**Background**

A soft robotics laboratory studies how soft hands handle warm things: freshly heated containers, or objects lying in a hot bath. Rubber carries heat badly, so soft fingers stay hot and soon tire. The laboratory needs a five-fingered soft robot hand, driven by water, that sweats to cool itself. It is a left hand, used upright on a bench beside its pumps.

**Goals**

- Each of the five digits curls by itself through 100 degrees at 45 degrees a second.
- Each gives 0.006 N m steadily and 0.009 N m at peak, and carries 10 g at its tip.
- Cold fingers stay tight: under 30 °C each loses less than 0.01 ml a minute at full pressure.
- Warm fingers sweat unaided, with no sensor or wiring in the hand. At 50 °C each should shed 2 W.
- A worn digit can be changed with hand tools.

**Constraints**

- Five hands a year.
- At rest no more than 180 mm high, 135 mm wide and 50 mm deep; no more than 140 g dry.
- Water and surroundings from 5 to 70 °C.
- Each digit has its own 5 ml syringe pump, limited to 60 kPa, whose line ends in a male Luer lock to ISO 80369-7.
- The empty hand stands loose on a level bench. With a load or hoses it is screwed to a plate with two M2.5 holes 44 mm apart.
- The maker is a laboratory workshop with filament and resin printers, a small mill and lathe, a laser cutter, moulding and casting equipment and a chemistry bench. It buys from catalogues and sends work to outside machine, sheet metal and moulding shops.

The designer's answer:

**What a 10 g fingertip asks for**

The load hangs at the tip, 35 mm beyond the first place where the finger flexes: 0.098 N × 35 mm = 3.4 N mm. The moving part of the finger and its water, about 8 g at 18 mm, add 1.4 N mm. So a level finger needs 4.8 N mm, inside the 6 N mm that the brief wants steadily. Speed sets the flow: 100 degrees at 45 degrees a second takes 2.2 s, and an estimated dose of 2.5 ml then means 1.1 ml/s on average.

**Pleats instead of a smooth tube**

A smooth rubber tube with one stiff side is the simplest bending finger. At 11.5 mm deep and 100 degrees, its back must grow by 1.75 rad × 10.5 mm = 18 mm over 44 mm, or 41 %. In silicone of 1.15 MPa, a back 1.5 mm thick and 14.6 mm wide resists with about 10 N. Water at 60 kPa on a chamber of 11.4 × 8 mm pushes with only 5.5 N, so the tube never gets there.

I therefore cut the back into five chambers at 8.9 mm pitch, with slots between them that narrow to about 1.3 mm at the back. Their facing walls are 1 mm thick, swell and push each other apart, and the slots open instead of the back stretching. A continuous 1.9 mm layer on the gripping side carries the bend, so there is no pivot or bearing. The rubber springs the finger back when water is drawn off.

The upper bound on torque is 0.06 MPa × 91 mm² × 5 mm = 27 N mm, with the finger held straight. Once it is curled, the rubber takes much of this. I estimate 6 N mm at 55 kPa and 9 N mm at 60 kPa, still to be tested.

**Sweat without a valve**

Plain small holes would sweat, but cold as well as warm. One 0.2 mm hole at 60 kPa passes about 0.6 × 0.031 mm² × 11 m/s = 0.2 ml/s. Five of them would swallow nearly the whole pump flow.

Each chamber instead gets a bought stainless frit, 2 mm across and 2 mm long, with PNIPAm gel cured in its pores. The gel is swollen and shut below about 32 °C; above that it shrinks, and the frit meters the flow. A stiffer silicone cap on each chamber holds the frit in and spreads the water in grooves.

**Moulding a hollow finger**

Twenty-five fingers and 125 caps a year justify simple moulds. The chambers join only through a channel 1.9 mm high, so no solid core can be drawn out. Moulding two halves and gluing them would put a seam in the pressure wall. I mould the body in one piece round a lost wax core, in 35 Shore A addition-cure silicone, directly onto five caps of 60 Shore A. The two cross-link, and the roof runs on under each cap, so that seam holds back no water.

**A palm that opens from the front**

A closed one-piece palm would be stiffer, but the hoses inside would have to be connected blind. I split it into a housing and a cover. The thickness adds up from the roots: 1.5 mm of back wall, 8 mm of root, 1 mm of land and 2 mm of cover make 12.5 mm. Four fingers at 21 mm pitch leave 6 mm between them and give a palm 82 mm wide.

Each root has a flange, 0.8 mm proud, that lies in a groove of its pocket. A printed plug closes the root. Its 4.2 mm barbs stretch a 3 mm bore by 40 %, and its collar hooks under a bar in the palm. The water's thrust on it is only 0.06 MPa × 13.9 mm² = 0.8 N.

**Where the thumb goes**

A thumb in line with the fingers would curl parallel to them and oppose nothing. It sits in a socket on the palm's side, turned 60 degrees toward the fingers and leaning back by 12. The socket has a tongue through the palm's side wall and one screw, and a screwed plate closes it over the thumb's root.

**Five lines out of the back**

Each digit keeps its own silicone tube, 3 mm outside and 1.5 mm inside. The tubes run down the hollow palm to ports in its back, clear of the grip and the foot. They bend at 9 mm radius or more, which cannot be done in 8 mm of depth, so bought Luer elbows make the turn. In one row across the wrist they would stand less than 11 mm apart, too close to turn the locking collars by hand. Two rows put neighbours 16 mm apart. Square seats keep the elbows from turning, and pads on the cover back them against a syringe's push. There are no cables.

Five bought relief valves must come with the hand, one for each syringe line. They, their tees and their hoses aren't in the model or its parts list yet, and must be added before release. Each sits on a Luer tee on the bench, between the syringe's line and a short hose to the port, so it adds nothing to the hand's size or mass. It is set against a gauge to 70 kPa, a sixth above the pump's limit, so that it stays shut at the full 60. It must pass the pump's whole flow and bear water of 70 °C, and its outlet leads into a beaker.

**Standing and fixing**

The foot is 66 × 25 × 4 mm. With the centre of mass estimated 80 mm up, half its depth gives atan(12.5/80) = 9 degrees before the empty hand tips. A heel block behind the wrist locates the palm with a tenon and passes the two M2.5 screws, 44 mm apart, where a long, slim driver reaches them from above until the syringe lines are connected.

**Printing the rigid pieces**

At five hands a year, tooling for the rigid pieces makes no sense. They are printed in a resin that bears 80 °C. Each has a flat or a collar to stand on, so that root pockets and sealing surfaces need no supports. Printed pieces have 0.2 mm of play on each side. Threads are M2 steel nuts, and one insert, set in epoxy.

**Assembly and service**

Heel block and foot are joined first, then the housing is screwed on from below. Each digit is put together in the open with its plug, nipple, tube and elbow, and tried with cold and warm water. The thumb goes into its socket, and the socket onto the palm. The four fingers are laid in from the front, and five screws close the cover. To change a finger, those five come out and its whole line lifts away; the thumb takes two more. Lines are bled with the palm up and the fingers sloping down.

**Check against the brief**

- Curl of 100 degrees: to be tested; estimated at 2.5 ml and 38 kPa, within the pump's 5 ml and 60 kPa.
- Speed of 45 degrees a second: to be tested, at 1.1 ml/s.
- Torque of 0.006 and 0.009 N m: to be tested; the peak needs the full 60 kPa.
- 10 g at each tip: to be tested; it needs 4.8 N mm against an estimated 6.
- Cold loss under 0.01 ml a minute: to be tested; estimated below 0.002.
- 2 W at 50 °C: missed at rest, with no pressure in the line; under pressure, to be tested. An estimated 0.08 ml a minute carries off 3 W if all of it evaporates.
- No sensor or wiring: met.
- Left hand: met, with the thumb on the left as one faces the palm.
- Changing a digit: met, with a screwdriver.
- Size at rest: met, at about 160 mm high, 119 wide and 43 deep.
- 140 g dry: estimated at 127 g, to be weighed.
- 5 to 70 °C: to be tested; the resin has 10 °C in hand.
- Pumps and Luer locks: met, with five female ports.
- Standing loose: met for the empty hand on a level bench. Curled, it tips at about 5 degrees, and with 10 g on every finger at about 2, so a loaded hand must be screwed down.
- Fixing holes: met, at 44 mm.
- Five a year: met with printing and hand-filled moulds.

Three weak spots stay open, and one test must come before release. The thumb barely opposes the fingers: it curls first and the index closes over it. If the laboratory needs a true pinch, the socket must be redrawn. With one inlet and no circulation, a dose of hot water warms a finger only for a while, so lasting sweat needs heat from outside, or else a second line to each finger. Both questions must be put to the laboratory, whose answers aren't in yet. With no pressure in the line, nothing drives the sweat, so a hot finger at rest doesn't sweat as the brief asks. Its pump would have to hold about 5 kPa, at which the finger should still stand open. Flow through a frit goes with pressure, so if the estimated 0.08 ml a minute is taken at 60 kPa, 5 kPa drives a twelfth of it and sheds only about 0.3 W. For 2 W at rest the frits must also pass some seven times more, and the cold loss must then be checked afresh. Should a pump's force limit fail, a finger could burst and spray water of up to 70 °C, so the hand is never run without the relief valves in its syringe lines. They protect it only if a finger bursts well above their 70 kPa. That burst pressure is still to be tested, and until it is, the hand isn't released.

design.py (build123d, millimetres) builds the pieces and their assembly, and ends with product, the parts list, where each made piece names the folder of its shop programs. Its other words: bodies: what moves as one, the first standing still; joins: how the copies of a body hold; joints: a tree, each at 0 in the pose drawn; order: each copy with the way it comes from, and how far; show: about six seconds of the product at work; tube: a soft hose that may be pinched shut; flexes: a piece that bends as the hinge; yearly: how many are made in a year; spec: the ratings, loads, sizes and flows of such a product; drives: what moves each axis; tools: tool points with their payload.

FILE: design.py
"""Five-fingered sweating hand: five pleated soft fingers, bent by water, in a printed palm on a foot."""

import math

from build123d import *


FIT = 0.2  # play on each side between printed pieces
LEAD = 0.4  # lead-in chamfers

# Palm. x = 0 is the cover's face, y runs from the thumb to the little finger.
PALM_W, PALM_T, PALM_R = 82, 12.5, 12
PALM_TOP, PALM_LOW = 117, 37
WRIST_W = 57
SCALLOP_R, SCALLOP_DEEP, SCALLOP_H = 3, 0.8, 6  # two shallow hollows in the wrist's face, just above the foot
COVER_T, COVER_LOW = 2, 20.5
SEAM, SEAM_DEEP = 1, 1.2  # the open line between cover and housing
SIDE_WALL, BACK_WALL = 2.5, 1.5
PARTING = -COVER_T - SEAM
BACK = -PALM_T
FLOOR = BACK + BACK_WALL
MIDDLE = (PARTING + FLOOR) / 2  # plugs, barbs and tubes lie in this plane
FINGER_PITCH, SLOT_W = 21, 2
FINGER_Y = [(k - 1.5) * FINGER_PITCH for k in range(4)]
SLOT_Y = [-FINGER_PITCH, 0, FINGER_PITCH]
BRIDGE_H = 7  # the bar under the roots, which takes the upper screws
THROAT_W, THROAT_TOP = 38, 29  # the room in the wrist, between its two screw posts
POST_D, POSTS = 5, [(-26, 60), (0, 78), (26, 60)]  # they take a hand's pinch from the cover to the back wall
COVER_LAND, PILOT_H = 5, 0.8  # the cover's seat, and its pilots into the housing

# Screws: ISO 7045 M2 pan heads in ISO 4032 M2 nuts, tightened to 0.05 N m, which lays about 15 MPa on the resin.
SCREW_D, SCREW_PITCH, HEAD_D, HEAD_H, CLEAR_D = 2, 0.4, 4, 1.6, 2.4
LONG, MEDIUM, SHORT = 12, 8, 5
RECESS_W, RECESS_DEEP, HEAD_R, TIP_BREAK = 0.5, 1, 0.9, 0.25
NUT_AF, NUT_H, NUT_SINK = 4, 1.6, 2.6
BOND = 0.1  # nuts, insert and nipples are set in epoxy, with this gap on each side
NUT_ROOM = NUT_AF + 2 * BOND
INSERT_D, INSERT_L = 3, 4
BOSS_D = 7
EDGE_Y, TOP_ROW_Z, LOW_ROW_Z = 37.5, 105, 46
WRIST_Y, WRIST_ROW_Z = 24, 24.5
SCREWED = [(-EDGE_Y, TOP_ROW_Z), (0, TOP_ROW_Z), (EDGE_Y, TOP_ROW_Z), (-WRIST_Y, WRIST_ROW_Z), (WRIST_Y, WRIST_ROW_Z)]
CORNER_HOLES = [(-EDGE_Y, LOW_ROW_Z), (EDGE_Y, LOW_ROW_Z)]
SPARE = [(-FINGER_PITCH, TOP_ROW_Z), (FINGER_PITCH, TOP_ROW_Z), *CORNER_HOLES]  # four holes stay empty

# Foot. The empty hand stands loose on a level bench; to carry a load or hoses it is screwed down through the heel block.
FOOT_W, FOOT_D, FOOT_T, FOOT_FRONT = 66, 25, 4, 5
FOOT_SCREWS = [(MIDDLE, -WRIST_Y), (MIDDLE, WRIST_Y)]  # from below into the wrist's posts
FOOT_SINK, FOOT_NUT_Z = 2, 10.5
PEG_Y, PEG_H, PEG_HOLE, PEG_HOLE_DEEP, PEG_SLOT = 14, 2, 3, 2.5, 1  # two pegs set the heel block, one in a hole and one in a slot
PEG_D = PEG_HOLE - 2 * FIT
PEGS = [(MIDDLE, -PEG_Y), (MIDDLE, PEG_Y)]

# Heel block, behind the wrist
BLOCK_W, BLOCK_H, BLOCK_BACK = 50, 10.5, -18
BLOCK_D = BACK - FIT - BLOCK_BACK
EAR_X, EAR_Y, EAR_T = BLOCK_BACK + BLOCK_D / 2, 29.5, 1.5
EARS = [(EAR_X, -EAR_Y), (EAR_X, EAR_Y)]
FIXING_D, FIXING_Y = 2.9, 22  # ISO 273 clearance for two M2.5 screws, through block and foot into a bench or an arm's flange
FIXINGS = [(EAR_X, -FIXING_Y), (EAR_X, FIXING_Y)]
TENON_W, TENON_FRONT = THROAT_W - 2 * FIT, PARTING - FIT
TENON_R, THROAT_LEAD = 1, 1

# Ports: five female Luer locks to ISO 80369-7 look out of the back, in two rows and in the order of the digits
PORT_PITCH, PORT_ROWS = 8, (42, 28)
PORT_AT = [((k - 2) * PORT_PITCH, PORT_ROWS[k % 2]) for k in range(5)]
LUER_MOUTH, LUER_TAPER, LUER_DEEP = 4.3, 0.06, 8
HUB_D, HUB_L, LUG_D, LUG_W, LUG_L = 6.7, 9, 7.8, 3.4, 1.2
LUER_BODY, LUER_BODY_L = 9, 7
SEAT_W, SEAT_FRONT, SEAT_WALL, PAD_D = WRIST_W - 2 * SIDE_WALL, -6, 2, 6  # the bed that keys the elbows, and the cover's pads behind them
SEAT_TOP = PORT_ROWS[0] + LUER_BODY / 2 + SEAT_WALL

# Miniature barbs for silicone tube 3 x 1.5, on the elbows and on the nipples in the plugs
NIPPLE_D, NIPPLE_L, NIPPLE_FLANGE, NIPPLE_FLANGE_T = 2.5, 4, 4, 2
BARB_L, BARB_STEM, BARB_D, BARB_CONE, BARB_BORE = 5, 1.8, 2.2, 2.5, 1.1
TUBE_D, TUBE_BORE, TUBE_BEND, TUBE_SWEEP = 3, 1.5, 9, 15
FAN_TOP, FAN_LOW, THUMB_BEND_Y = 87, 58, -31  # where the tubes turn

# Finger. Its origin is the middle of the gripping face, where the root leaves the palm.
FINGER_W, FREE_L = 15, 44.2
BODY_H, CAP_T = 11.5, 1.5
LAYER_T = 2  # the strain-limiting layer, of the same material as the body
CHAMBERS, PITCH, FIRST = 5, 8.9, 4.8
CHAMBER_L, CHAMBER_W = 6.8, 14.6  # between the ribs' valleys
LAND_H, LAND_W = 5, 14.4  # what joins the chambers under each slot
RIB_PITCH, GROOVE_DEEP, GROOVE_W = 1, 0.5, 0.8  # the caps' texture, which spreads the sweat
RIB_DEEP = 0.12
RIBS_ACROSS = math.floor(CHAMBER_W / RIB_PITCH)
RIB_STEP = CHAMBER_W / RIBS_ACROSS
WEAVE_PITCH, WEAVE_W, WEAVE_DEEP = 1.5, 1.1, 0.15  # the woven pattern of the gripping face, as dimples
ROOT_LEAN, REST_R = 3.5, 180
ROOT_L, ROOT_H = 8.5, PARTING - FLOOR
SWELL_WALL, ROOM_W = 1, 11.4  # the chambers' thin facing walls and their inner width
ROOM_L = CHAMBER_L - 2 * SWELL_WALL
CHANNEL_LOW, CHANNEL_HIGH = 1.9, 3.8
ROOT_BORE = 3  # the finger's one inlet, through the solid root into the first chamber
FLANGE, FLANGE_T, FLANGE_FRONT_W = 0.8, 2, 13  # round the root's end, on the flanks and the front; it lies in a groove of the pocket
ROOF_T = 1.5  # each chamber's roof is one with its walls, and runs on under the whole cap
PORE_D, PORE_LEAD = 1.3, 0.5
FRIT_D, FRIT_L, FRIT_BREAK = 2, 2, 0.1  # the pore's plug, which spans the seam and stretches its seat in roof and cap by half
LIP_D, LIP_T, LIP_BORE = 3.2, 0.6, 1  # under the roof: the shoulder that the plug stops on
KEY_D, KEY_HEAD, KEY_H, KEY_Y = 2.5, 3.5, 0.5, 4  # two dovetail studs on the roof key each cap
CHAMBER_S = [FIRST + k * PITCH for k in range(CHAMBERS)]
CAP_AT = Pos(-BODY_H - CAP_T, 0, 0)
PORE_AT = Pos(CAP_T, 0, 0) * Rot(0, 90, 0)  # in the cap's frame: where the pore enters the roof, with z inward
LIP_AT = PORE_AT * Pos(0, 0, ROOF_T)
BEND_S, BEND = FIRST + 1.5 * PITCH, 100  # the tip ends some 80 degrees past upright

# Root plugs
SPIGOT_L, SPIGOT_D, BEAD_D, BEAD_L = 6, 3.5, 4.2, 2  # two barbs, which stretch the root's bore by 40 %
NECK_D, COLLAR_W, COLLAR_T, COLLAR_R, WAY_D = 6, 11, 2.5, 1, 1.6
NIPPLE_SEAT = NIPPLE_L + 1.5

# Thumb socket. In its frame x points out of the thumb plate, -y away from the palm, and z = 0 is the rim.
THUMB_TURN, THUMB_TILT = 60, 12
CUP_TOP, CUP_H, CUP_W, CUP_D = 92, 30, 22, 14.5
CUP_BELLY, CUP_END, CUP_SECTIONS = 0.6, 0.98, 8  # how far down the cup stays full, and where it runs out
CUP_R, CUP_BACK_R, CUP_HEEL, CUP_HEEL_R = 8, 4, 2, 8
PLATE_T, PLATE_TOE, PLATE_SEAM = 2.5, 2, 0.6  # the seam is the open line between plate and socket
PLATE_SPRING = 0.15  # the wedge stands proud by what the plate gives under the root's push
NOTCH_W, NOTCH_H = 4.5, 2.5  # in the rim, behind the plate
THUMB_AT = (-4.4, -9.5, 1.9)  # the thumb's origin
PLATE_SCREW = (-4.5, -19)
ELBOW_W, ELBOW_D, ELBOW_H = 9, 6.2, 6  # the thumb plug's block
ELBOW_NECK_W, ELBOW_NECK_H = 5, 1.8
ELBOW_X, ELBOW_Z = (ELBOW_D - ROOT_H) / 2, -ELBOW_NECK_H - ELBOW_H / 2
WAY_W, WAY_H = 6, 7  # the open channel of the thumb's barb and tube
WINDOW_LOW, WINDOW_TOP = 74, 88  # the tongue's seat in the palm's side
HOOK_T, HOOK_H = 2, 3
LUG_AT, LUG_SEAT, LUG_PAD = (-34.8, 70.3), -4, -7.5  # the socket's screw

TOE_SLOPE = math.tan(math.radians(THUMB_TURN))
SIDE = -PALM_W / 2
ROOT_END = PALM_TOP - ROOT_L
BRIDGE_LOW = ROOT_END - BRIDGE_H
BLOCK_TOP = FOOT_T + BLOCK_H
CUP = Pos(0, SIDE, CUP_TOP) * Rot(0, 0, THUMB_TURN)
THUMB = CUP * Pos(*THUMB_AT) * Rot(0, -THUMB_TILT, 0)
DIGITS = ["thumb", "index", "middle", "ring", "little"]
ROOTS = [THUMB, *(Pos(PARTING, y, PALM_TOP) for y in FINGER_Y)]
ROOT_SEAT = Pos(-ROOT_H / 2, 0, -ROOT_L)
PLUGS = [root * ROOT_SEAT for root in ROOTS]
OUT = Rot(0, 90, 0)  # turns a screw's head to +x
INSERT_SEAT = CUP * Pos(-PLATE_T, *PLATE_SCREW) * OUT

# The barbs' seats, each with z pointing out of its hole
PLUG_L = BRIDGE_H + FIT + COLLAR_T
PLUG_PORT = Pos(0, 0, -PLUG_L) * Rot(180, 0, 0)
ELBOW_PORT = Pos(ELBOW_X, ELBOW_W / 2, ELBOW_Z) * Rot(-90, 0, 0)
OUTLETS = [PLUGS[0] * ELBOW_PORT, *(plug * PLUG_PORT for plug in PLUGS[1:])]
PORTS = [Pos(FLOOR, y, z) * Rot(0, -90, 0) for y, z in PORT_AT]
LUER_BARB = Pos(LUER_BODY / 2, 0, FLOOR - MIDDLE) * Rot(0, 90, 0)
RISERS = [port * LUER_BARB for port in PORTS]

LOW = (Align.CENTER, Align.CENTER, Align.MIN)
HIGH = (Align.CENTER, Align.CENTER, Align.MAX)
BEHIND = (Align.MAX, Align.CENTER, Align.CENTER)
STANDING = (Align.CENTER, Align.MIN)
HANGING = (Align.CENTER, Align.MAX)


def front(x):
    """A sketch plane parallel to the cover: across is y, up is z."""
    return Plane.YZ.offset(x)


def spot(place, *point):
    return (place * Pos(*point)).position


def along(s):
    """The gripping face at s from the root: x out of the face, z toward the tip."""
    return Rot(0, -ROOT_LEAN, 0) * Pos(-REST_R, 0, 0) * Rot(0, -math.degrees(s / REST_R), 0) * Pos(REST_R, 0, 0)


def band(near, far, width, start, end):
    """A strip that follows the finger, between two depths under its gripping face."""
    with BuildPart() as strip:
        with BuildSketch(Plane(along(start))):
            with Locations((-near, 0)):
                Rectangle(far - near, width, align=(Align.MAX, Align.CENTER))
        revolve(axis=Axis(spot(along(0), -REST_R, 0, 0), (0, -1, 0)), revolution_arc=math.degrees((end - start) / REST_R))
    return strip.part


def pleated_outline():
    """A chamber seen from its back: ribbed all round."""
    ribs = round(CHAMBER_L / RIB_PITCH)
    end = [(-CHAMBER_W / 2 + k * RIB_STEP / 2, -CHAMBER_L / 2 - RIB_DEEP * (k % 2)) for k in range(2 * RIBS_ACROSS)]
    flank = [(CHAMBER_W / 2 + RIB_DEEP * (k % 2), CHAMBER_L * (k / ribs - 1) / 2) for k in range(2 * ribs)]
    with BuildSketch() as outline:
        Polygon(*end, *flank, *((-u, -v) for u, v in end + flank), align=None)
    return outline.sketch


def groove(deep):
    """A V groove in a face at x = 0, whose material lies toward +x."""
    with BuildSketch() as vee:
        Polygon((deep, 0), (0, GROOVE_W / 2), (0, -GROOVE_W / 2), align=None)
    return vee.sketch


def dimple():
    """One mesh of the woven pattern, sunk into a face at x = 0."""
    with BuildPart() as mesh:
        with BuildSketch(front(WEAVE_DEEP / 4)):
            Rectangle(WEAVE_W * 5 / 4, WEAVE_W * 5 / 4)
        loft([*mesh.pending_faces, Vertex(-WEAVE_DEEP, 0, 0)], ruled=True)
    return mesh.part


def finger_room():
    """All that the water fills beyond the root: five chambers, and the channel that feeds them."""
    with BuildPart() as room:
        add(band(CHANNEL_LOW, CHANNEL_HIGH, ROOM_W, FIRST - ROOM_L / 2, CHAMBER_S[-1] + ROOM_L / 2))
        with Locations(*(along(s) * Pos(-LAYER_T, 0, 0) for s in CHAMBER_S)):
            Box(BODY_H - LAYER_T - ROOF_T, ROOM_W, ROOM_L, align=BEHIND)
        with Locations(*(along(s) * CAP_AT * LIP_AT for s in CHAMBER_S)):
            Cylinder(LIP_D / 2, LIP_T, align=LOW, mode=Mode.SUBTRACT)
    return room.part


def cap_keys():
    """The studs on a chamber's roof, in the cap's frame."""
    with BuildPart() as keys:
        with Locations(PORE_AT):
            with Locations((0, -KEY_Y), (0, KEY_Y)):
                Cone(KEY_HEAD / 2, KEY_D / 2, KEY_H, align=HIGH)
    return keys.part


def make_finger():
    with BuildPart() as finger:
        # Root, strain-limiting layer and lands
        Box(ROOT_H, FINGER_W, ROOT_L, align=(Align.MAX, Align.CENTER, Align.MAX))
        add(band(0, LAYER_T, FINGER_W, 0, FREE_L))
        add(band(LAYER_T / 2, LAND_H, LAND_W, 0, CHAMBER_S[-1]))
        with Locations((-LAYER_T, 0, 0)):
            Box(ROOT_H - LAYER_T, LAND_W, FIRST / 2, align=(Align.MAX, Align.CENTER, Align.MIN))
        # The flange that locks the root in its pocket
        with Locations((-ROOT_H, 0, -ROOT_L)):
            Box(ROOT_H, FINGER_W + 2 * FLANGE, FLANGE_T, align=(Align.MIN, Align.CENTER, Align.MIN))
            Box(ROOT_H + FLANGE, FLANGE_FRONT_W, FLANGE_T, align=(Align.MIN, Align.CENTER, Align.MIN))
        # Chambers, and the ribs that run on over the lands between them
        for s in CHAMBER_S:
            with BuildSketch(Plane(along(s) * front(-BODY_H).location)):
                add(pleated_outline())
            extrude(amount=BODY_H - LAYER_T / 2)
        for s in CHAMBER_S[:-1]:
            with BuildSketch(Plane(along(s + PITCH / 2) * front(-LAND_H + RIB_DEEP).location)):
                with Locations(*(Location((side * LAND_W / 2, k * RIB_PITCH / 2), 90 - 90 * side) for side in (-1, 1) for k in (-1, 1))):
                    add(groove((CHAMBER_W - LAND_W) / 2 + RIB_DEEP))
            extrude(amount=LAND_H - LAYER_T)
        # Studs for the caps
        with Locations(*(along(s) * CAP_AT for s in CHAMBER_S)):
            add(cap_keys())
        # The water's room and its inlet, and in each roof the seat of a pore plug
        add(finger_room(), mode=Mode.SUBTRACT)
        with Locations(ROOT_SEAT):
            Cylinder(ROOT_BORE / 2, ROOT_L + FIRST, align=LOW, mode=Mode.SUBTRACT)
        with Locations(*(along(s) * CAP_AT * PORE_AT for s in CHAMBER_S)):
            Cylinder(PORE_D / 2, ROOF_T, align=LOW, mode=Mode.SUBTRACT)
            Cylinder(LIP_BORE / 2, ROOF_T + LIP_T, align=LOW, mode=Mode.SUBTRACT)
        # The ribs run on over the root's back and flanks
        levels = [-k * RIB_PITCH for k in range(1, math.floor((ROOT_L - FLANGE_T) / RIB_PITCH))]
        with BuildSketch(Plane.XZ):
            with Locations(*((-ROOT_H, z) for z in levels)):
                add(groove(RIB_DEEP))
        extrude(amount=FINGER_W, both=True, mode=Mode.SUBTRACT)
        with BuildSketch(front(-LAYER_T)):
            with Locations(*(Location((side * FINGER_W / 2, z), 90 + 90 * side) for side in (-1, 1) for z in levels)):
                add(groove(RIB_DEEP))
        extrude(amount=-ROOT_H, mode=Mode.SUBTRACT)
        # Woven pattern on the gripping face
        rows, columns = round(FREE_L / WEAVE_PITCH), round(FINGER_W / WEAVE_PITCH) - 1
        on_root = (Pos(0, 0, -k * WEAVE_PITCH) for k in range(1, round((ROOT_L - FLANGE_T) / WEAVE_PITCH)))
        with Locations(*on_root, *(along(k * WEAVE_PITCH) for k in range(1, rows))):
            with GridLocations(0, WEAVE_PITCH, 1, columns):
                add(dimple(), mode=Mode.SUBTRACT)
    return finger.part


def make_finger_cap():
    """Its ridges lie in x = 0."""
    with BuildPart() as cap:
        with BuildSketch(front(0)):
            add(pleated_outline())
        extrude(amount=CAP_T)
        with BuildSketch():
            with GridLocations(0, RIB_STEP, 1, RIBS_ACROSS - 1):
                add(groove(GROOVE_DEEP))
        extrude(amount=CHAMBER_L, both=True, mode=Mode.SUBTRACT)
        add(cap_keys(), mode=Mode.SUBTRACT)
        # The pore; its flared mouth leads the plug in, and the sweat into the grooves
        with Locations(Rot(0, -90, 0)):
            CounterSinkHole(PORE_D / 2, PORE_D / 2 + PORE_LEAD, CAP_T, 90)
    return cap.part


def make_pore_plug():
    with BuildPart() as frit:
        Cylinder(FRIT_D / 2, FRIT_L, align=HIGH)
        chamfer(frit.edges().filter_by(GeomType.CIRCLE), FRIT_BREAK)
    return frit.part


def spigot():
    """A round, twice barbed tail. The root's own stretch seals on it all round and holds it at 0.6 bar, in the palm or out of it."""
    with BuildPart() as nose:
        Cylinder(SPIGOT_D / 2, SPIGOT_L - BEAD_L, align=LOW)
        with Locations((0, 0, SPIGOT_L - BEAD_L), (0, 0, SPIGOT_L)):
            Cone(BEAD_D / 2, (ROOT_BORE - FIT) / 2, BEAD_L, align=HIGH)
    return nose.part


# Closes a finger's root; its neck and collar hook under the palm's bridge
def make_root_plug():
    with BuildPart() as plug:
        add(spigot())
        Cylinder(NECK_D / 2, PLUG_L, align=HIGH)
        with BuildSketch(Plane.XY.offset(-PLUG_L)):
            RectangleRounded(ROOT_H - 2 * FIT, COLLAR_W, COLLAR_R)
        extrude(amount=COLLAR_T)
        chamfer(plug.edges().group_by(Axis.Z)[0], LEAD)
        Hole(WAY_D / 2)
        with Locations(PLUG_PORT):
            Hole(NIPPLE_D / 2 + BOND, NIPPLE_SEAT)
    return plug.part


# Closes the thumb's root and turns the water toward the palm; its block hooks into the socket
def make_thumb_plug():
    with BuildPart() as plug:
        add(spigot())
        with Locations((ELBOW_X, 0, 0)):
            Box(ELBOW_D, ELBOW_NECK_W, ELBOW_NECK_H, align=HIGH)
        with Locations((ELBOW_X, 0, ELBOW_Z)):
            Box(ELBOW_D, ELBOW_W, ELBOW_H)
        chamfer(plug.edges().filter_by(Axis.X).group_by(Axis.Z)[0], LEAD)
        with Locations((0, 0, SPIGOT_L)):
            Hole(WAY_D / 2, SPIGOT_L - ELBOW_Z)
        with Locations(ELBOW_PORT):
            Hole(NIPPLE_D / 2 + BOND, NIPPLE_SEAT)
    return plug.part


def palm_outline(low, inset=0.0):
    """Palm and wrist from the front, down to z = low."""
    with BuildSketch() as outline:
        with Locations((0, PALM_TOP - inset)):
            Rectangle(PALM_W - 2 * inset, PALM_TOP - PALM_LOW - 2 * inset, align=HANGING)
        fillet(outline.vertices().group_by(Axis.Y)[0], PALM_R - inset)
        with Locations((0, low)):
            Rectangle(WRIST_W - 2 * inset, PALM_LOW + PALM_R - low, align=STANDING)
    return outline.sketch


def palm_room(wall):
    """The hollow of the palm, less the bridge and the bosses of the corner holes."""
    with BuildSketch() as room:
        add(palm_outline(THROAT_TOP, wall))
        with Locations((0, BRIDGE_LOW)):
            Rectangle(PALM_W, PALM_TOP, align=STANDING, mode=Mode.SUBTRACT)
        with Locations(*CORNER_HOLES):
            Circle(BOSS_D / 2, mode=Mode.SUBTRACT)
    return room.sketch


def finger_slots():
    with BuildSketch() as slots:
        with Locations(*((y, PALM_TOP) for y in SLOT_Y)):
            Rectangle(SLOT_W, ROOT_L, align=HANGING)
    return slots.sketch


def nut_pocket(turn):
    """A hexagon with a flared mouth at z = 0, sunk toward +z."""
    with BuildPart() as pocket:
        with BuildSketch():
            RegularPolygon(NUT_ROOM / 2, 6, major_radius=False, rotation=turn)
        extrude(amount=NUT_SINK)
        with BuildSketch():
            RegularPolygon(NUT_ROOM / 2 + LEAD, 6, major_radius=False, rotation=turn)
        extrude(amount=2 * LEAD, taper=45)
    return pocket.part


def make_palm_housing():
    with BuildPart() as housing:
        with BuildSketch(front(BACK)):
            add(palm_outline(FOOT_T))
        extrude(amount=PARTING - BACK)
        with BuildSketch(front(PARTING)):
            with Locations((0, FOOT_T)):
                Rectangle(WRIST_W, COVER_LOW - FIT - FOOT_T, align=STANDING)
        extrude(amount=-PARTING)
        # Scallops above the foot
        with Locations(*((SCALLOP_R - SCALLOP_DEEP, y, FOOT_T + SCALLOP_H - SCALLOP_R) for y in (-WRIST_Y, WRIST_Y))):
            Cylinder(SCALLOP_R, SCALLOP_H, align=HIGH, mode=Mode.SUBTRACT)
            Sphere(SCALLOP_R, mode=Mode.SUBTRACT)
        # Hollow, throat, root pockets and the thumb's window
        with BuildSketch(front(FLOOR)):
            add(palm_room(SIDE_WALL))
            with Locations((0, COVER_LOW)):
                Rectangle(THROAT_W, THROAT_TOP - COVER_LOW, align=STANDING)
            with Locations(*((y, PALM_TOP) for y in FINGER_Y)):
                Rectangle(FINGER_W, ROOT_L, align=HANGING)
            with Locations((SIDE, WINDOW_LOW)):
                Rectangle(2 * SIDE_WALL, WINDOW_TOP - WINDOW_LOW, align=STANDING)
        extrude(amount=ROOT_H, mode=Mode.SUBTRACT)
        # Notches for the plugs' necks
        with BuildSketch(Plane.XY.offset(BRIDGE_LOW)):
            with Locations(*((PARTING, y) for y in FINGER_Y)):
                SlotCenterToCenter(ROOT_H, NECK_D + 2 * FIT)
        extrude(amount=BRIDGE_H, mode=Mode.SUBTRACT)
        mouths = housing.edges().filter_by(Axis.Z).filter_by_position(Axis.X, PARTING - FIT, PARTING + FIT)
        chamfer([e for e in mouths if e.center().Z > BRIDGE_LOW and abs(e.center().Y) < -SIDE - FIT], LEAD)
        sills = housing.edges().filter_by(Axis.Y).filter_by_position(Axis.X, PARTING - FIT, PARTING + FIT)
        chamfer(sills.filter_by_position(Axis.Z, WINDOW_LOW - FIT, WINDOW_TOP + FIT), LEAD)
        # Grooves for the roots' flanges
        with Locations(*((MIDDLE, y, ROOT_END) for y in FINGER_Y)):
            Box(ROOT_H, FINGER_W + 2 * FLANGE + FIT, FLANGE_T + FIT, align=LOW, mode=Mode.SUBTRACT)
        # The bed of the Luer elbows: a square seat for each, and a slot for its tube
        with BuildSketch(front(FLOOR)):
            with Locations((0, COVER_LOW)):
                Rectangle(SEAT_W, SEAT_TOP - COVER_LOW, align=STANDING)
            with Locations(*PORT_AT):
                Rectangle(LUER_BODY + 2 * FIT, LUER_BODY + 2 * FIT, mode=Mode.SUBTRACT)
                Rectangle(TUBE_D + 2 * FIT, SEAT_TOP, align=STANDING, mode=Mode.SUBTRACT)
        extrude(amount=SEAT_FRONT - FLOOR)
        with BuildSketch(front(SEAT_FRONT)):
            with Locations(*PORT_AT):
                Rectangle(LUER_BODY + 2 * (FIT + LEAD), LUER_BODY + 2 * (FIT + LEAD))
        extrude(amount=-2 * LEAD, taper=45, mode=Mode.SUBTRACT)
        # Posts, and the pad under the socket's lug
        with BuildSketch(front(FLOOR)):
            with Locations(*POSTS):
                Circle(POST_D / 2)
        extrude(amount=-COVER_T - FIT - FLOOR)
        with BuildSketch(front(FLOOR)):
            with Locations((SIDE + SIDE_WALL, LUG_AT[1])):
                Rectangle(BOSS_D + FIT, BOSS_D, align=(Align.MIN, Align.CENTER))
        extrude(amount=LUG_PAD - FLOOR)
        # Slots between the fingers, screw holes, the ports' holes and the heel block's mortise
        with BuildSketch(front(BACK)):
            add(finger_slots())
            with Locations(*SCREWED, *SPARE, LUG_AT):
                Circle(CLEAR_D / 2)
            with Locations(*PORT_AT):
                Circle(LUG_D / 2 + FIT)
            with Locations((0, FOOT_T)):
                Rectangle(THROAT_W, BLOCK_H + FIT, align=STANDING)
        extrude(amount=PARTING - BACK, mode=Mode.SUBTRACT)
        jambs = housing.edges().filter_by(Axis.Z).group_by(Axis.X)[0]
        chamfer([e for e in jambs if e.center().Z < BLOCK_TOP and abs(e.center().Y) < THROAT_W / 2 + FIT], THROAT_LEAD)
        # Nut pockets in the back
        with Locations(*(Pos(BACK, y, z) * OUT for y, z in SCREWED + SPARE + [LUG_AT])):
            add(nut_pocket(0), mode=Mode.SUBTRACT)
        # Holes and nut slots for the foot's screws
        with Locations(*((x, y, FOOT_T) for x, y in FOOT_SCREWS)):
            Cylinder(CLEAR_D / 2, LONG, align=LOW, mode=Mode.SUBTRACT)
        with BuildSketch(Plane.XY.offset(FOOT_NUT_Z)):
            with Locations(*FOOT_SCREWS):
                RegularPolygon(NUT_ROOM / 2, 6, major_radius=False)
                Rectangle(MIDDLE - BACK, NUT_ROOM, align=(Align.MAX, Align.CENTER))
        extrude(amount=NUT_H + 2 * FIT, mode=Mode.SUBTRACT)
        with BuildSketch(front(BACK)):
            with Locations(*((y, FOOT_NUT_Z + NUT_H / 2 + FIT) for _, y in FOOT_SCREWS)):
                Rectangle(NUT_ROOM + 2 * LEAD, NUT_H + 2 * (FIT + LEAD))
        extrude(amount=2 * LEAD, taper=45, mode=Mode.SUBTRACT)
    return housing.part


def make_palm_cover():
    with BuildPart() as cover:
        with BuildSketch(front(0)):
            add(palm_outline(COVER_LOW))
        extrude(amount=-COVER_T)
        # The land that seats on the housing and bears on the roots, grooved for their flanges
        with BuildSketch(front(-COVER_T)):
            add(palm_outline(COVER_LOW, SEAM_DEEP))
            with Locations((0, PALM_TOP)):
                Rectangle(PALM_W - 2 * SEAM_DEEP, ROOT_L, align=HANGING)
            add(palm_room(COVER_LAND), mode=Mode.SUBTRACT)
            with Locations((0, BRIDGE_LOW)):
                Rectangle(PALM_W - 2 * SEAM_DEEP, COLLAR_T + FIT, align=HANGING)
            with Locations((0, COVER_LOW)):
                Rectangle(SEAT_W, SEAT_TOP - COVER_LOW, align=STANDING)
            with Locations(*((y, ROOT_END - FIT) for y in FINGER_Y)):
                Rectangle(FLANGE_FRONT_W + 2 * FIT, FLANGE_T + 2 * FIT, align=STANDING, mode=Mode.SUBTRACT)
            with Locations(LUG_AT):
                Circle(HEAD_D / 2 + LEAD, mode=Mode.SUBTRACT)
        extrude(amount=-SEAM)
        # Pilots: four close the plugs' notches, one enters the throat, and a pad backs each Luer elbow
        with BuildSketch(front(PARTING)):
            with Locations(*((y, BRIDGE_LOW + BRIDGE_H / 2) for y in FINGER_Y)):
                Rectangle(NECK_D, BRIDGE_H - 2 * LEAD)
            with Locations((0, WRIST_ROW_Z)):
                Rectangle(TENON_W, BOSS_D - 2 * LEAD)
            with Locations(*PORT_AT):
                Circle(PAD_D / 2)
        extrude(amount=-PILOT_H)
        chamfer(cover.edges().group_by(Axis.X)[0], LEAD)
        with BuildSketch(front(0)):
            add(finger_slots())
            with Locations(*SCREWED, *SPARE):
                Circle(CLEAR_D / 2)
        extrude(amount=PARTING, mode=Mode.SUBTRACT)
    return cover.part


def cup_corners(share):
    """The socket's corners in plan, where it stands out from the palm's side by that share of its rim."""
    turn = math.radians(THUMB_TURN)
    inner = Vector(-PLATE_T / math.cos(turn), SIDE)
    heel, rear = inner - Vector(CUP_HEEL, 0), Vector(BACK, SIDE)
    rim = [spot(CUP, x, -CUP_W, -CUP_TOP) for x in (-PLATE_T, -CUP_D)]
    rim.append(Vector(BACK, SIDE - (CUP_D + BACK * math.cos(turn)) / math.sin(turn)))
    return [inner, *(low + (high - low) * share for low, high in zip((inner, heel, rear), rim)), rear]


def make_thumb_socket():
    with BuildPart() as socket:
        for step in range(CUP_SECTIONS + 1):
            run = CUP_END * step / CUP_SECTIONS
            share, depth = 1 - run**2, run**2 + 2 * CUP_BELLY * run * (1 - run)
            corners = cup_corners(share)
            with BuildSketch(Plane.XY.offset(CUP_TOP - CUP_H * depth)) as section:
                Polygon(*corners[::-1], align=None)
                fillet(section.vertices().sort_by_distance(corners[2])[0], CUP_R * share)
                fillet(section.vertices().sort_by_distance(corners[3])[0], CUP_BACK_R * share)
        loft()
        with BuildSketch(Plane.XZ.offset(-SIDE)):
            with Locations((BACK - FIT, CUP_TOP - CUP_H)):
                RectangleRounded(2 * CUP_W, 2 * CUP_H, CUP_HEEL_R, align=Align.MIN)
        extrude(amount=CUP_W + CUP_D, both=True, mode=Mode.INTERSECT)
        # The stop that the plate's toe butts against
        stop = [spot(CUP, x, y, 0) for x, y in ((-PLATE_T, PLATE_TOE + FIT), (-(PLATE_TOE + FIT) / TOE_SLOPE, PLATE_TOE + FIT), (-PLATE_T, PLATE_T * TOE_SLOPE))]
        with BuildSketch(Plane.XY.offset(CUP_TOP)):
            Polygon(*((p.X, p.Y) for p in stop), align=None)
        extrude(amount=WINDOW_LOW - CUP_TOP)
        # Tongue, hook and lug inside the palm
        inside = SIDE + SIDE_WALL + FIT
        with BuildSketch(front(FLOOR + FIT)):
            with Locations((SIDE, WINDOW_LOW + FIT)):
                Rectangle(SIDE_WALL + FIT + HOOK_T, WINDOW_TOP - WINDOW_LOW - 2 * FIT, align=Align.MIN)
            with Locations((inside, WINDOW_TOP - FIT)):
                Rectangle(HOOK_T, HOOK_H, align=Align.MIN)
        extrude(amount=ROOT_H - 2 * FIT)
        with BuildSketch(front(LUG_PAD)):
            with Locations((inside, LUG_AT[1] - BOSS_D / 2)):
                Rectangle(BOSS_D, BOSS_D + HOOK_H, align=Align.MIN)
            with Locations(LUG_AT):
                Circle(CLEAR_D / 2, mode=Mode.SUBTRACT)
        extrude(amount=LUG_SEAT - LUG_PAD)
        # Pockets for the root and the plug, open toward the plate
        with BuildSketch(Plane(THUMB * front(-ROOT_H).location)):
            with Locations((0, -ROOT_L)):
                Rectangle(FINGER_W, ROOT_L + FIRST, align=STANDING)
                Rectangle(FINGER_W + 2 * FLANGE + FIT, FLANGE_T + FIT, align=STANDING)
        extrude(amount=ROOT_H + PLATE_T, mode=Mode.SUBTRACT)
        with BuildSketch(Plane(PLUGS[0] * front(-ROOT_H / 2 - FIT).location)):
            Rectangle(ELBOW_NECK_W + 2 * FIT, ELBOW_H, align=HANGING)
            with Locations((0, ELBOW_Z)):
                Rectangle(ELBOW_W + 2 * FIT, ELBOW_H + 2 * FIT)
        extrude(amount=ROOT_H + PLATE_T, mode=Mode.SUBTRACT)
        # The tube's channel into the palm, open to the front, so that the thumb goes in with its tube on
        outlet = (CUP.inverse() * OUTLETS[0]).position
        way = [spot(CUP, x, y, 0) for x, y in ((outlet.X - WAY_W / 2, BARB_L), (outlet.X - WAY_W / 2, outlet.Y), (0, outlet.Y))]
        with BuildPart(mode=Mode.SUBTRACT):
            with BuildSketch(Plane.XY.offset(CUP_TOP + outlet.Z - NIPPLE_FLANGE / 2 - LEAD)):
                Polygon(*((p.X, p.Y) for p in way), (way[-1].X, inside + HOOK_T), (FLOOR, inside + HOOK_T), (FLOOR, way[0].Y), align=None)
            extrude(amount=WAY_H)
            split(bisect_by=Plane(PLUGS[0] * Pos(0, 0, FIT - ELBOW_NECK_H)), keep=Keep.BOTTOM)
        # The seat of the insert that takes the plate's screw
        with Locations(INSERT_SEAT):
            CounterBoreHole(CLEAR_D / 2, INSERT_D / 2 + BOND, INSERT_L, MEDIUM - PLATE_T + 4 * FIT)
            CounterSinkHole(CLEAR_D / 2, INSERT_D / 2 + BOND + LEAD, INSERT_L, 90)
        # Notch in the rim
        with BuildSketch(Plane(CUP * Plane.XZ.offset(CUP_W).location)):
            Polygon((-PLATE_T - NOTCH_W, 0), (-PLATE_T - NOTCH_W / 3, -NOTCH_H), (0, -NOTCH_H), (0, 0), align=None)
        extrude(amount=CUP_R, both=True, mode=Mode.SUBTRACT)
    return socket.part


def make_thumb_plate():
    """Closes the socket; its wedge bears on the thumb's root. Built in the socket's frame."""
    toe = PLATE_T * TOE_SLOPE
    root_end = spot(CUP.inverse() * THUMB, 0, 0, -ROOT_L)
    root_rim = THUMB_AT[0] + THUMB_AT[2] * math.tan(math.radians(THUMB_TILT))
    with BuildPart() as plate:
        with BuildSketch(front(0)):
            with BuildLine():
                Bezier((-CUP_W, 0), (-CUP_W, -CUP_H * CUP_BELLY), (toe, -CUP_H))
                Polyline((toe, -CUP_H), (toe, 0), (-CUP_W, 0))
            make_face()
            with Locations(PLATE_SCREW):
                Circle(CLEAR_D / 2, mode=Mode.SUBTRACT)
        extrude(amount=-PLATE_T)
        chamfer(plate.edges().filter_by(GeomType.BEZIER).sort_by(Axis.X)[0], PLATE_SEAM)
        split(bisect_by=Plane(CUP.inverse() * Plane.XZ.offset(-SIDE + FIT).location), keep=Keep.TOP)
        split(bisect_by=Plane.XZ.offset(-PLATE_TOE), keep=Keep.TOP)
        with BuildSketch(Plane.XZ.offset(-THUMB_AT[1])):
            Polygon((-PLATE_T, 0), (root_rim - PLATE_SPRING, 0), (root_end.X - PLATE_SPRING, root_end.Z), (-PLATE_T, root_end.Z), align=None)
        extrude(amount=FINGER_W / 2 - FIT, both=True)
        # The groove for the root's flange
        with Locations(CUP.inverse() * THUMB * Pos(0, 0, -ROOT_L - FIT)):
            Box(2 * (FLANGE + FIT), FINGER_W, FLANGE_T + 2 * FIT, align=LOW, mode=Mode.SUBTRACT)
    return plate.part


def make_foot():
    with BuildPart() as foot:
        with Locations((FOOT_FRONT - FOOT_D / 2, 0)):
            Box(FOOT_D, FOOT_W, FOOT_T, align=LOW)
        with Locations(*((x, y, FOOT_T) for x, y in PEGS)):
            Cylinder(PEG_D / 2, PEG_H, align=LOW)
        chamfer(foot.edges().group_by(Axis.Z)[-1], LEAD)
        with Locations(*FOOT_SCREWS, *EARS):
            Cylinder(CLEAR_D / 2, FOOT_T, align=LOW, mode=Mode.SUBTRACT)
        with Locations(*FIXINGS):
            Cylinder(FIXING_D / 2, FOOT_T, align=LOW, mode=Mode.SUBTRACT)
        # Heads and nuts sink into the underside
        with Locations(*FOOT_SCREWS):
            Cylinder(HEAD_D / 2 + LEAD, FOOT_SINK, align=LOW, mode=Mode.SUBTRACT)
        with Locations(*EARS):
            add(nut_pocket(0), mode=Mode.SUBTRACT)
    return foot.part


def make_heel_block():
    """Stands on the foot behind the wrist. Its tenon sets the palm, and its two through holes take the screws of a bench or an arm."""
    with BuildPart() as block:
        with BuildSketch(Plane.XY.offset(FOOT_T)) as plan:
            with Locations((EAR_X, 0)):
                SlotCenterToCenter(2 * EAR_Y, BLOCK_D, rotation=90)
                Rectangle(TENON_FRONT - EAR_X, TENON_W, align=(Align.MIN, Align.CENTER))
            fillet(plan.vertices().group_by(Axis.X)[-1], TENON_R)
            fillet([v for v in plan.vertices() if v.X < BACK and abs(v.Y) < THROAT_W / 2], TENON_R)
        extrude(amount=BLOCK_H)
        with Locations(*((EAR_X, y, FOOT_T + EAR_T) for _, y in EARS)):
            Box(BOSS_D, 2 * EAR_Y - BLOCK_W, BLOCK_H, align=LOW, mode=Mode.SUBTRACT)
        chamfer(block.edges().group_by(Axis.Z)[-1], LEAD)
        with Locations(*((x, y, FOOT_T + EAR_T) for x, y in EARS)):
            Hole(CLEAR_D / 2)
        with Locations(*((x, y, BLOCK_TOP) for x, y in FIXINGS)):
            Hole(FIXING_D / 2)
        with BuildSketch(Plane.XY.offset(FOOT_T)):
            with Locations(PEGS[0]):
                Circle(PEG_HOLE / 2)
            with Locations(PEGS[1]):
                SlotCenterToCenter(PEG_SLOT, PEG_HOLE, rotation=90)
        extrude(amount=PEG_HOLE_DEEP, mode=Mode.SUBTRACT)
    return block.part


def hose_tail():
    """The barb that a tube is pushed over, above a shoulder at z = 0."""
    with BuildPart() as tail:
        Cylinder(BARB_STEM / 2, BARB_L - BARB_CONE, align=LOW)
        with Locations((0, 0, BARB_L)):
            Cone(BARB_D / 2, TUBE_BORE / 2, BARB_CONE, align=HIGH)
    return tail.part


def make_luer_elbow():
    """A female Luer lock (ISO 80369-7: 6 % taper, two lugs) along z, on a square body with a barb at its side."""
    with BuildPart() as elbow:
        Box(LUER_BODY, LUER_BODY, LUER_BODY_L, align=HIGH)
        Cylinder(HUB_D / 2, HUB_L, align=LOW)
        with BuildSketch(Plane.XY.offset(HUB_L)):
            Circle(LUG_D / 2)
            Rectangle(LUG_D, LUG_W, mode=Mode.INTERSECT)
        extrude(amount=-LUG_L)
        with Locations(LUER_BARB):
            add(hose_tail())
        with Locations((0, 0, HUB_L)):
            Cone((LUER_MOUTH - LUER_TAPER * LUER_DEEP) / 2, LUER_MOUTH / 2, LUER_DEEP, align=HIGH, mode=Mode.SUBTRACT)
            Cylinder(TUBE_BORE / 2, HUB_L - LUER_BARB.position.Z + BARB_BORE, align=HIGH, mode=Mode.SUBTRACT)
        with Locations(LUER_BARB * Pos(0, 0, BARB_L)):
            Cylinder(BARB_BORE / 2, BARB_L + LUER_BODY / 2, align=HIGH, mode=Mode.SUBTRACT)
    return elbow.part


def make_inlet_barb():
    with BuildPart() as nipple:
        Cylinder(NIPPLE_FLANGE / 2, NIPPLE_FLANGE_T, align=LOW)
        Cylinder(NIPPLE_D / 2, NIPPLE_L, align=HIGH)
        with Locations((0, 0, NIPPLE_FLANGE_T)):
            add(hose_tail())
        Hole(BARB_BORE / 2)
    return nipple.part


# A silicone tube as it lies between a digit's barb and its port
def tube(digit):
    start, end = spot(OUTLETS[digit], 0, 0, NIPPLE_FLANGE_T), RISERS[digit].position
    if digit == 0:
        corner = spot(OUTLETS[0], 0, 0, NIPPLE_FLANGE_T + BARB_L + TUBE_BEND * math.tan(math.radians(THUMB_TURN / 2)))
        turns, radius = [corner, (corner.X, THUMB_BEND_Y, corner.Z)], TUBE_BEND
    else:
        turns, radius = [(start.X, start.Y, FAN_TOP)], TUBE_SWEEP
    with BuildPart() as hose:
        with BuildLine() as path:
            FilletPolyline(start, *turns, (end.X, end.Y, FAN_LOW), end, radius=radius)
        with BuildSketch(Plane(start, z_dir=Vector(turns[0]) - start)):
            Circle(TUBE_D / 2)
            Circle(TUBE_BORE / 2, mode=Mode.SUBTRACT)
        sweep(path=path.wire())
    return hose.part


def make_thumb_tube():
    return tube(0)


def make_index_tube():
    return tube(1)


def make_middle_tube():
    return tube(2)


def make_ring_tube():
    return tube(3)


def make_little_tube():
    return tube(4)


def pan_screw(length):
    """ISO 7045 M2, with its cross recess."""
    with BuildPart() as screw:
        Cylinder(HEAD_D / 2, HEAD_H, align=LOW)
        fillet(screw.edges().sort_by(Axis.Z)[-1], HEAD_R)
        Cylinder(SCREW_D / 2, length, align=HIGH)
        chamfer(screw.edges().sort_by(Axis.Z)[0], TIP_BREAK)
        with BuildSketch(Plane.XY.offset(HEAD_H)):
            Rectangle(SCREW_D, RECESS_W)
            Rectangle(RECESS_W, SCREW_D)
        extrude(amount=-RECESS_DEEP, mode=Mode.SUBTRACT)
    return screw.part


def make_long_screw():
    return pan_screw(LONG)


def make_medium_screw():
    return pan_screw(MEDIUM)


def make_short_screw():
    return pan_screw(SHORT)


def make_nut():
    with BuildPart() as nut:
        with BuildSketch():
            RegularPolygon(NUT_AF / 2, 6, major_radius=False)
            Circle(SCREW_D / 2, mode=Mode.SUBTRACT)
        extrude(amount=NUT_H)
    return nut.part


def make_plate_insert():
    with BuildPart() as insert:
        Cylinder(INSERT_D / 2, INSERT_L, align=HIGH)
        Hole(SCREW_D / 2)
    return insert.part

CAP_SEATS = [[root * along(s) * CAP_AT for s in CHAMBER_S] for root in ROOTS]

if __name__ == "__main__":
    finger, finger_cap, pore_plug, root_plug = make_finger(), make_finger_cap(), make_pore_plug(), make_root_plug()
    inlet_barb, luer_elbow = make_inlet_barb(), make_luer_elbow()
    long_screw, medium_screw, short_screw, nut = make_long_screw(), make_medium_screw(), make_short_screw(), make_nut()
    assembly = Compound(children=[
        Location() * make_palm_housing(),  # Palm housing-1
        Location() * make_palm_cover(),  # Palm cover-1
        Location() * make_foot(),  # Foot-1
        Location() * make_heel_block(),  # Heel block-1
        Location() * make_thumb_socket(),  # Thumb socket-1
        CUP * make_thumb_plate(),  # Thumb plate-1
        *[root * finger for root in ROOTS],  # Finger
        *[seat * finger_cap for seats in CAP_SEATS for seat in seats],  # Finger cap
        *[seat * LIP_AT * pore_plug for seats in CAP_SEATS for seat in seats],  # Pore plug
        PLUGS[0] * make_thumb_plug(),  # Thumb plug-1
        *[place * root_plug for place in PLUGS[1:]],  # Root plug
        *[place * inlet_barb for place in OUTLETS],  # Inlet barb
        *[place * luer_elbow for place in PORTS],  # Luer elbow
        Location() * make_thumb_tube(),  # Thumb tube-1
        Location() * make_index_tube(),  # Index tube-1
        Location() * make_middle_tube(),  # Middle tube-1
        Location() * make_ring_tube(),  # Ring tube-1
        Location() * make_little_tube(),  # Little tube-1
        *[Pos(0, y, z) * OUT * long_screw for y, z in SCREWED],  # Long screw
        *[Pos(x, y, FOOT_SINK) * Rot(180, 0, 0) * long_screw for x, y in FOOT_SCREWS],  # Long screw
        Pos(LUG_SEAT, *LUG_AT) * OUT * medium_screw,  # Medium screw-1
        CUP * Pos(0, *PLATE_SCREW) * OUT * medium_screw,  # Medium screw-2
        *[Pos(x, y, FOOT_T + EAR_T) * short_screw for x, y in EARS],  # Short screw
        *[Pos(BACK + NUT_SINK - NUT_H, y, z) * OUT * nut for y, z in SCREWED + [LUG_AT]],  # Nut
        *[Pos(x, y, FOOT_NUT_Z) * nut for x, y in FOOT_SCREWS],  # Nut
        *[Pos(x, y, NUT_SINK - NUT_H) * nut for x, y in EARS],  # Nut
        INSERT_SEAT * make_plate_insert(),  # Plate insert-1
    ])


def copies(piece, first, last):
    return [f"{piece}-{k}" for k in range(first, last + 1)]


def put(names, way, travel=20):
    return {"put": names, "from": list(way), "travel": travel}


def direction(place, *way):
    return tuple(spot(place, *way) - place.position)


# The resin is a grade that bears 80 C, for the hot water
def printed(folder, finish="#8fb0d0 plastic"):
    return {"folder": folder, "material": "resin", "finish": finish}


UP, DOWN, FRONT, REAR = (0, 0, 1), (0, 0, -1), (1, 0, 0), (-1, 0, 0)
PLATE_WAY = direction(CUP, 1, 0, 0)
FINGERS = copies("Finger", 1, 5)
CAPS = [copies("Finger cap", k * CHAMBERS + 1, (k + 1) * CHAMBERS) for k in range(5)]
PORES = [copies("Pore plug", k * CHAMBERS + 1, (k + 1) * CHAMBERS) for k in range(5)]
PLUG_COPIES = ["Thumb plug-1", *copies("Root plug", 1, 4)]
NIPPLES, LUERS = copies("Inlet barb", 1, 5), copies("Luer elbow", 1, 5)
TUBES = [f"{digit.capitalize()} tube-1" for digit in DIGITS]
# Each digit is dosed by a 5 ml syringe pump on the bench, whose force is limited to 0.6 bar. A free finger stands open at 0.05 bar and
# curls fully on 2.5 ml and 0.38 bar, at full speed on 1.2 ml/s, of which the line takes 0.03 bar. Fully curled, it gives the rated torque
# at 0.55 bar and the peak at 0.6; held straight, 0.02 N m. It cannot balloon: its pressure rises with the dose over the whole stroke.
# The lines are bled with the palm up and the fingers sloping down, by working each syringe to and fro until no bubble comes.
SUPPLY_BAR = 0.6
RATED_TORQUE, PEAK_TORQUE, SPEED = 0.006, 0.009, 45

product = {
    "name": "Five-fingered soft robot hand, water driven, that sweats",
    "yearly": 5,
    "pieces": {
        "Palm housing": printed("palm_housing"),
        "Palm cover": printed("palm_cover"),
        "Foot": printed("foot"),
        "Thumb socket": printed("thumb_socket"),
        "Thumb plate": printed("thumb_plate"),
        "Heel block": printed("heel_block", "black plastic"),
        "Root plug": printed("root_plug"),
        "Thumb plug": printed("thumb_plug"),
        "Finger": {"folder": "finger", "material": "silicone", "finish": "#e8701c rubber"},
        "Finger cap": {"folder": "finger_cap", "material": "silicone", "finish": "#e8701c rubber"},
        "Pore plug": {"bought": f"sintered filter frit {FRIT_D} x {FRIT_L}, grade 0.5 um, stainless 316L; filled with PNIPAm gel before fitting",
                      "material": "stainless steel 316", "finish": "stainless steel", "grams": 0.03},
        "Inlet barb": {"bought": "bond-in hose nipple, shank 2.5, for tube bore 1.5, stainless 316", "material": "stainless steel 316", "finish": "stainless steel", "grams": 0.35},
        "Luer elbow": {"bought": "female Luer lock elbow ISO 80369-7, barb for tube bore 1.5, polypropylene", "material": "PP", "finish": "white plastic", "grams": 0.7},
        **{name[:-2]: {"bought": "silicone tube 3 x 1.5, cut to length", "material": "silicone", "finish": "white plastic", "tube": TUBE_D, "grams": 0.5} for name in TUBES},
        "Long screw": {"bought": f"ISO7045 M2x{LONG}", "finish": "stainless steel"},
        "Medium screw": {"bought": f"ISO7045 M2x{MEDIUM}", "finish": "stainless steel"},
        "Short screw": {"bought": f"ISO7045 M2x{SHORT}", "finish": "stainless steel"},
        "Nut": {"bought": "ISO4032 M2", "finish": "stainless steel"},
        "Plate insert": {"bought": f"knurled bond-in threaded insert M2 x {INSERT_L}, stainless 303", "material": "stainless steel 303", "finish": "stainless steel", "grams": 0.13,
                         "threads": [{"male": False, "d": SCREW_D, "pitch": SCREW_PITCH, "from": [0, 0, 0], "to": [0, 0, -INSERT_L]}]},
    },
    "bodies": {"palm": ["Palm housing-1"], **{f"{digit} finger": [f, *caps[2:], *pores[2:]] for digit, f, caps, pores in zip(DIGITS, FINGERS, CAPS, PORES)}},
    # Plugs and tubes hold by the rubber that is stretched over them
    "joins": [
        *([f, c, "overmould"] for f, caps in zip(FINGERS, CAPS) for c in caps),
        *([f, p, "press"] for f, pores in zip(FINGERS, PORES) for p in pores),
        *([c, p, "press"] for caps, pores in zip(CAPS, PORES) for c, p in zip(caps, pores)),
        *([f, p, "press"] for f, p in zip(FINGERS, PLUG_COPIES)),
        *([p, b, "glue"] for p, b in zip(PLUG_COPIES, NIPPLES)),
        *([t, b, "press"] for t, b in zip(TUBES + TUBES, NIPPLES + LUERS)),
        *([n, "Palm housing-1", "glue"] for n in copies("Nut", 1, 8)),
        *([n, "Foot-1", "glue"] for n in copies("Nut", 9, 10)),
        ["Plate insert-1", "Thumb socket-1", "glue"],
    ],
    # A finger has no pivot
    "joints": [
        {"name": digit, "type": "hinge", "on": "palm", "moves": f"{digit} finger", "at": spot(root * along(BEND_S), -LAYER_T / 2, 0, 0),
         "axis": direction(root, 0, 1, 0), "range": [0, BEND], "flexes": f}
        for digit, root, f in zip(DIGITS, ROOTS, FINGERS)
    ],
    "drives": [{"joint": digit, "by": [p, f], "rated": RATED_TORQUE, "peak": PEAK_TORQUE, "speed": SPEED} for digit, p, f in zip(DIGITS, PLUG_COPIES, FINGERS)],
    "tools": [{"on": f, "at": spot(root * along(CHAMBER_S[-1]), 0, 0, 0), "payload_kg": 0.01} for f, root in zip(FINGERS, ROOTS)],
    "order": [
        {"group": "foot", "steps": [{"put": ["Foot-1"]}, put(copies("Nut", 9, 10), DOWN), put(["Heel block-1"], UP), put(copies("Short screw", 1, 2), UP)]},
        {"put": ["@foot"]},
        {"group": "palm", "steps": [{"put": ["Palm housing-1"]}, put(copies("Nut", 1, 8), REAR)]},
        put(["@palm"], UP, 30),
        put(copies("Long screw", 6, 7), DOWN),
        # Each digit's line is put together and tried in the open with cold and with warm water, and then laid in whole
        *({"group": digit, "steps": [{"put": CAPS[k]}, put([FINGERS[k]], direction(ROOTS[k], *FRONT)),
                                     *(put([pore], direction(seat, *REAR)) for pore, seat in zip(PORES[k], CAP_SEATS[k])),
                                     put([PLUG_COPIES[k]], direction(ROOTS[k], *DOWN)), put([NIPPLES[k]], direction(OUTLETS[k], *UP)),
                                     put([TUBES[k]], direction(OUTLETS[k], *UP)), put([LUERS[k]], DOWN)]} for k, digit in enumerate(DIGITS)),
        {"group": "socket", "steps": [{"put": ["Thumb socket-1"]}, put(["Plate insert-1"], PLATE_WAY), put(["@thumb"], direction(THUMB, *FRONT), 40),
                                      put(["Thumb plate-1"], PLATE_WAY), put(["Medium screw-2"], PLATE_WAY)]},
        put(["@socket"], FRONT, 40),
        put(["Medium screw-1"], FRONT),
        *(put([f"@{digit}"], FRONT, 30) for digit in DIGITS[1:]),
        put(["Palm cover-1"], FRONT, 30),
        put(copies("Long screw", 1, 5), FRONT),
    ],
    "show": [
        {"move": {"thumb": 85, "index": 10, "middle": 20, "ring": 25, "little": 30}, "seconds": 2},
        {"move": {"index": 80, "middle": 85, "ring": 95, "little": BEND}, "seconds": 1.7},
        {"move": dict.fromkeys(DIGITS, 0), "seconds": 2.3},
    ],
    "spec": {
        "grams": 140,
        "size": [None, None, 160],
        "celsius": [5, 70],
        "loads": [{"in": name, "bar": SUPPLY_BAR} for name in LUERS + TUBES + PLUG_COPIES + FINGERS],
        "flows": [{"of": "water", "bar": SUPPLY_BAR, "in": spot(port, 0, 0, HUB_L - LUG_L), "out": spot(seats[-1], 4 * CAP_T, 0, 0), "bore": 1} for port, seats in zip(PORTS, CAP_SEATS)],
    },
}
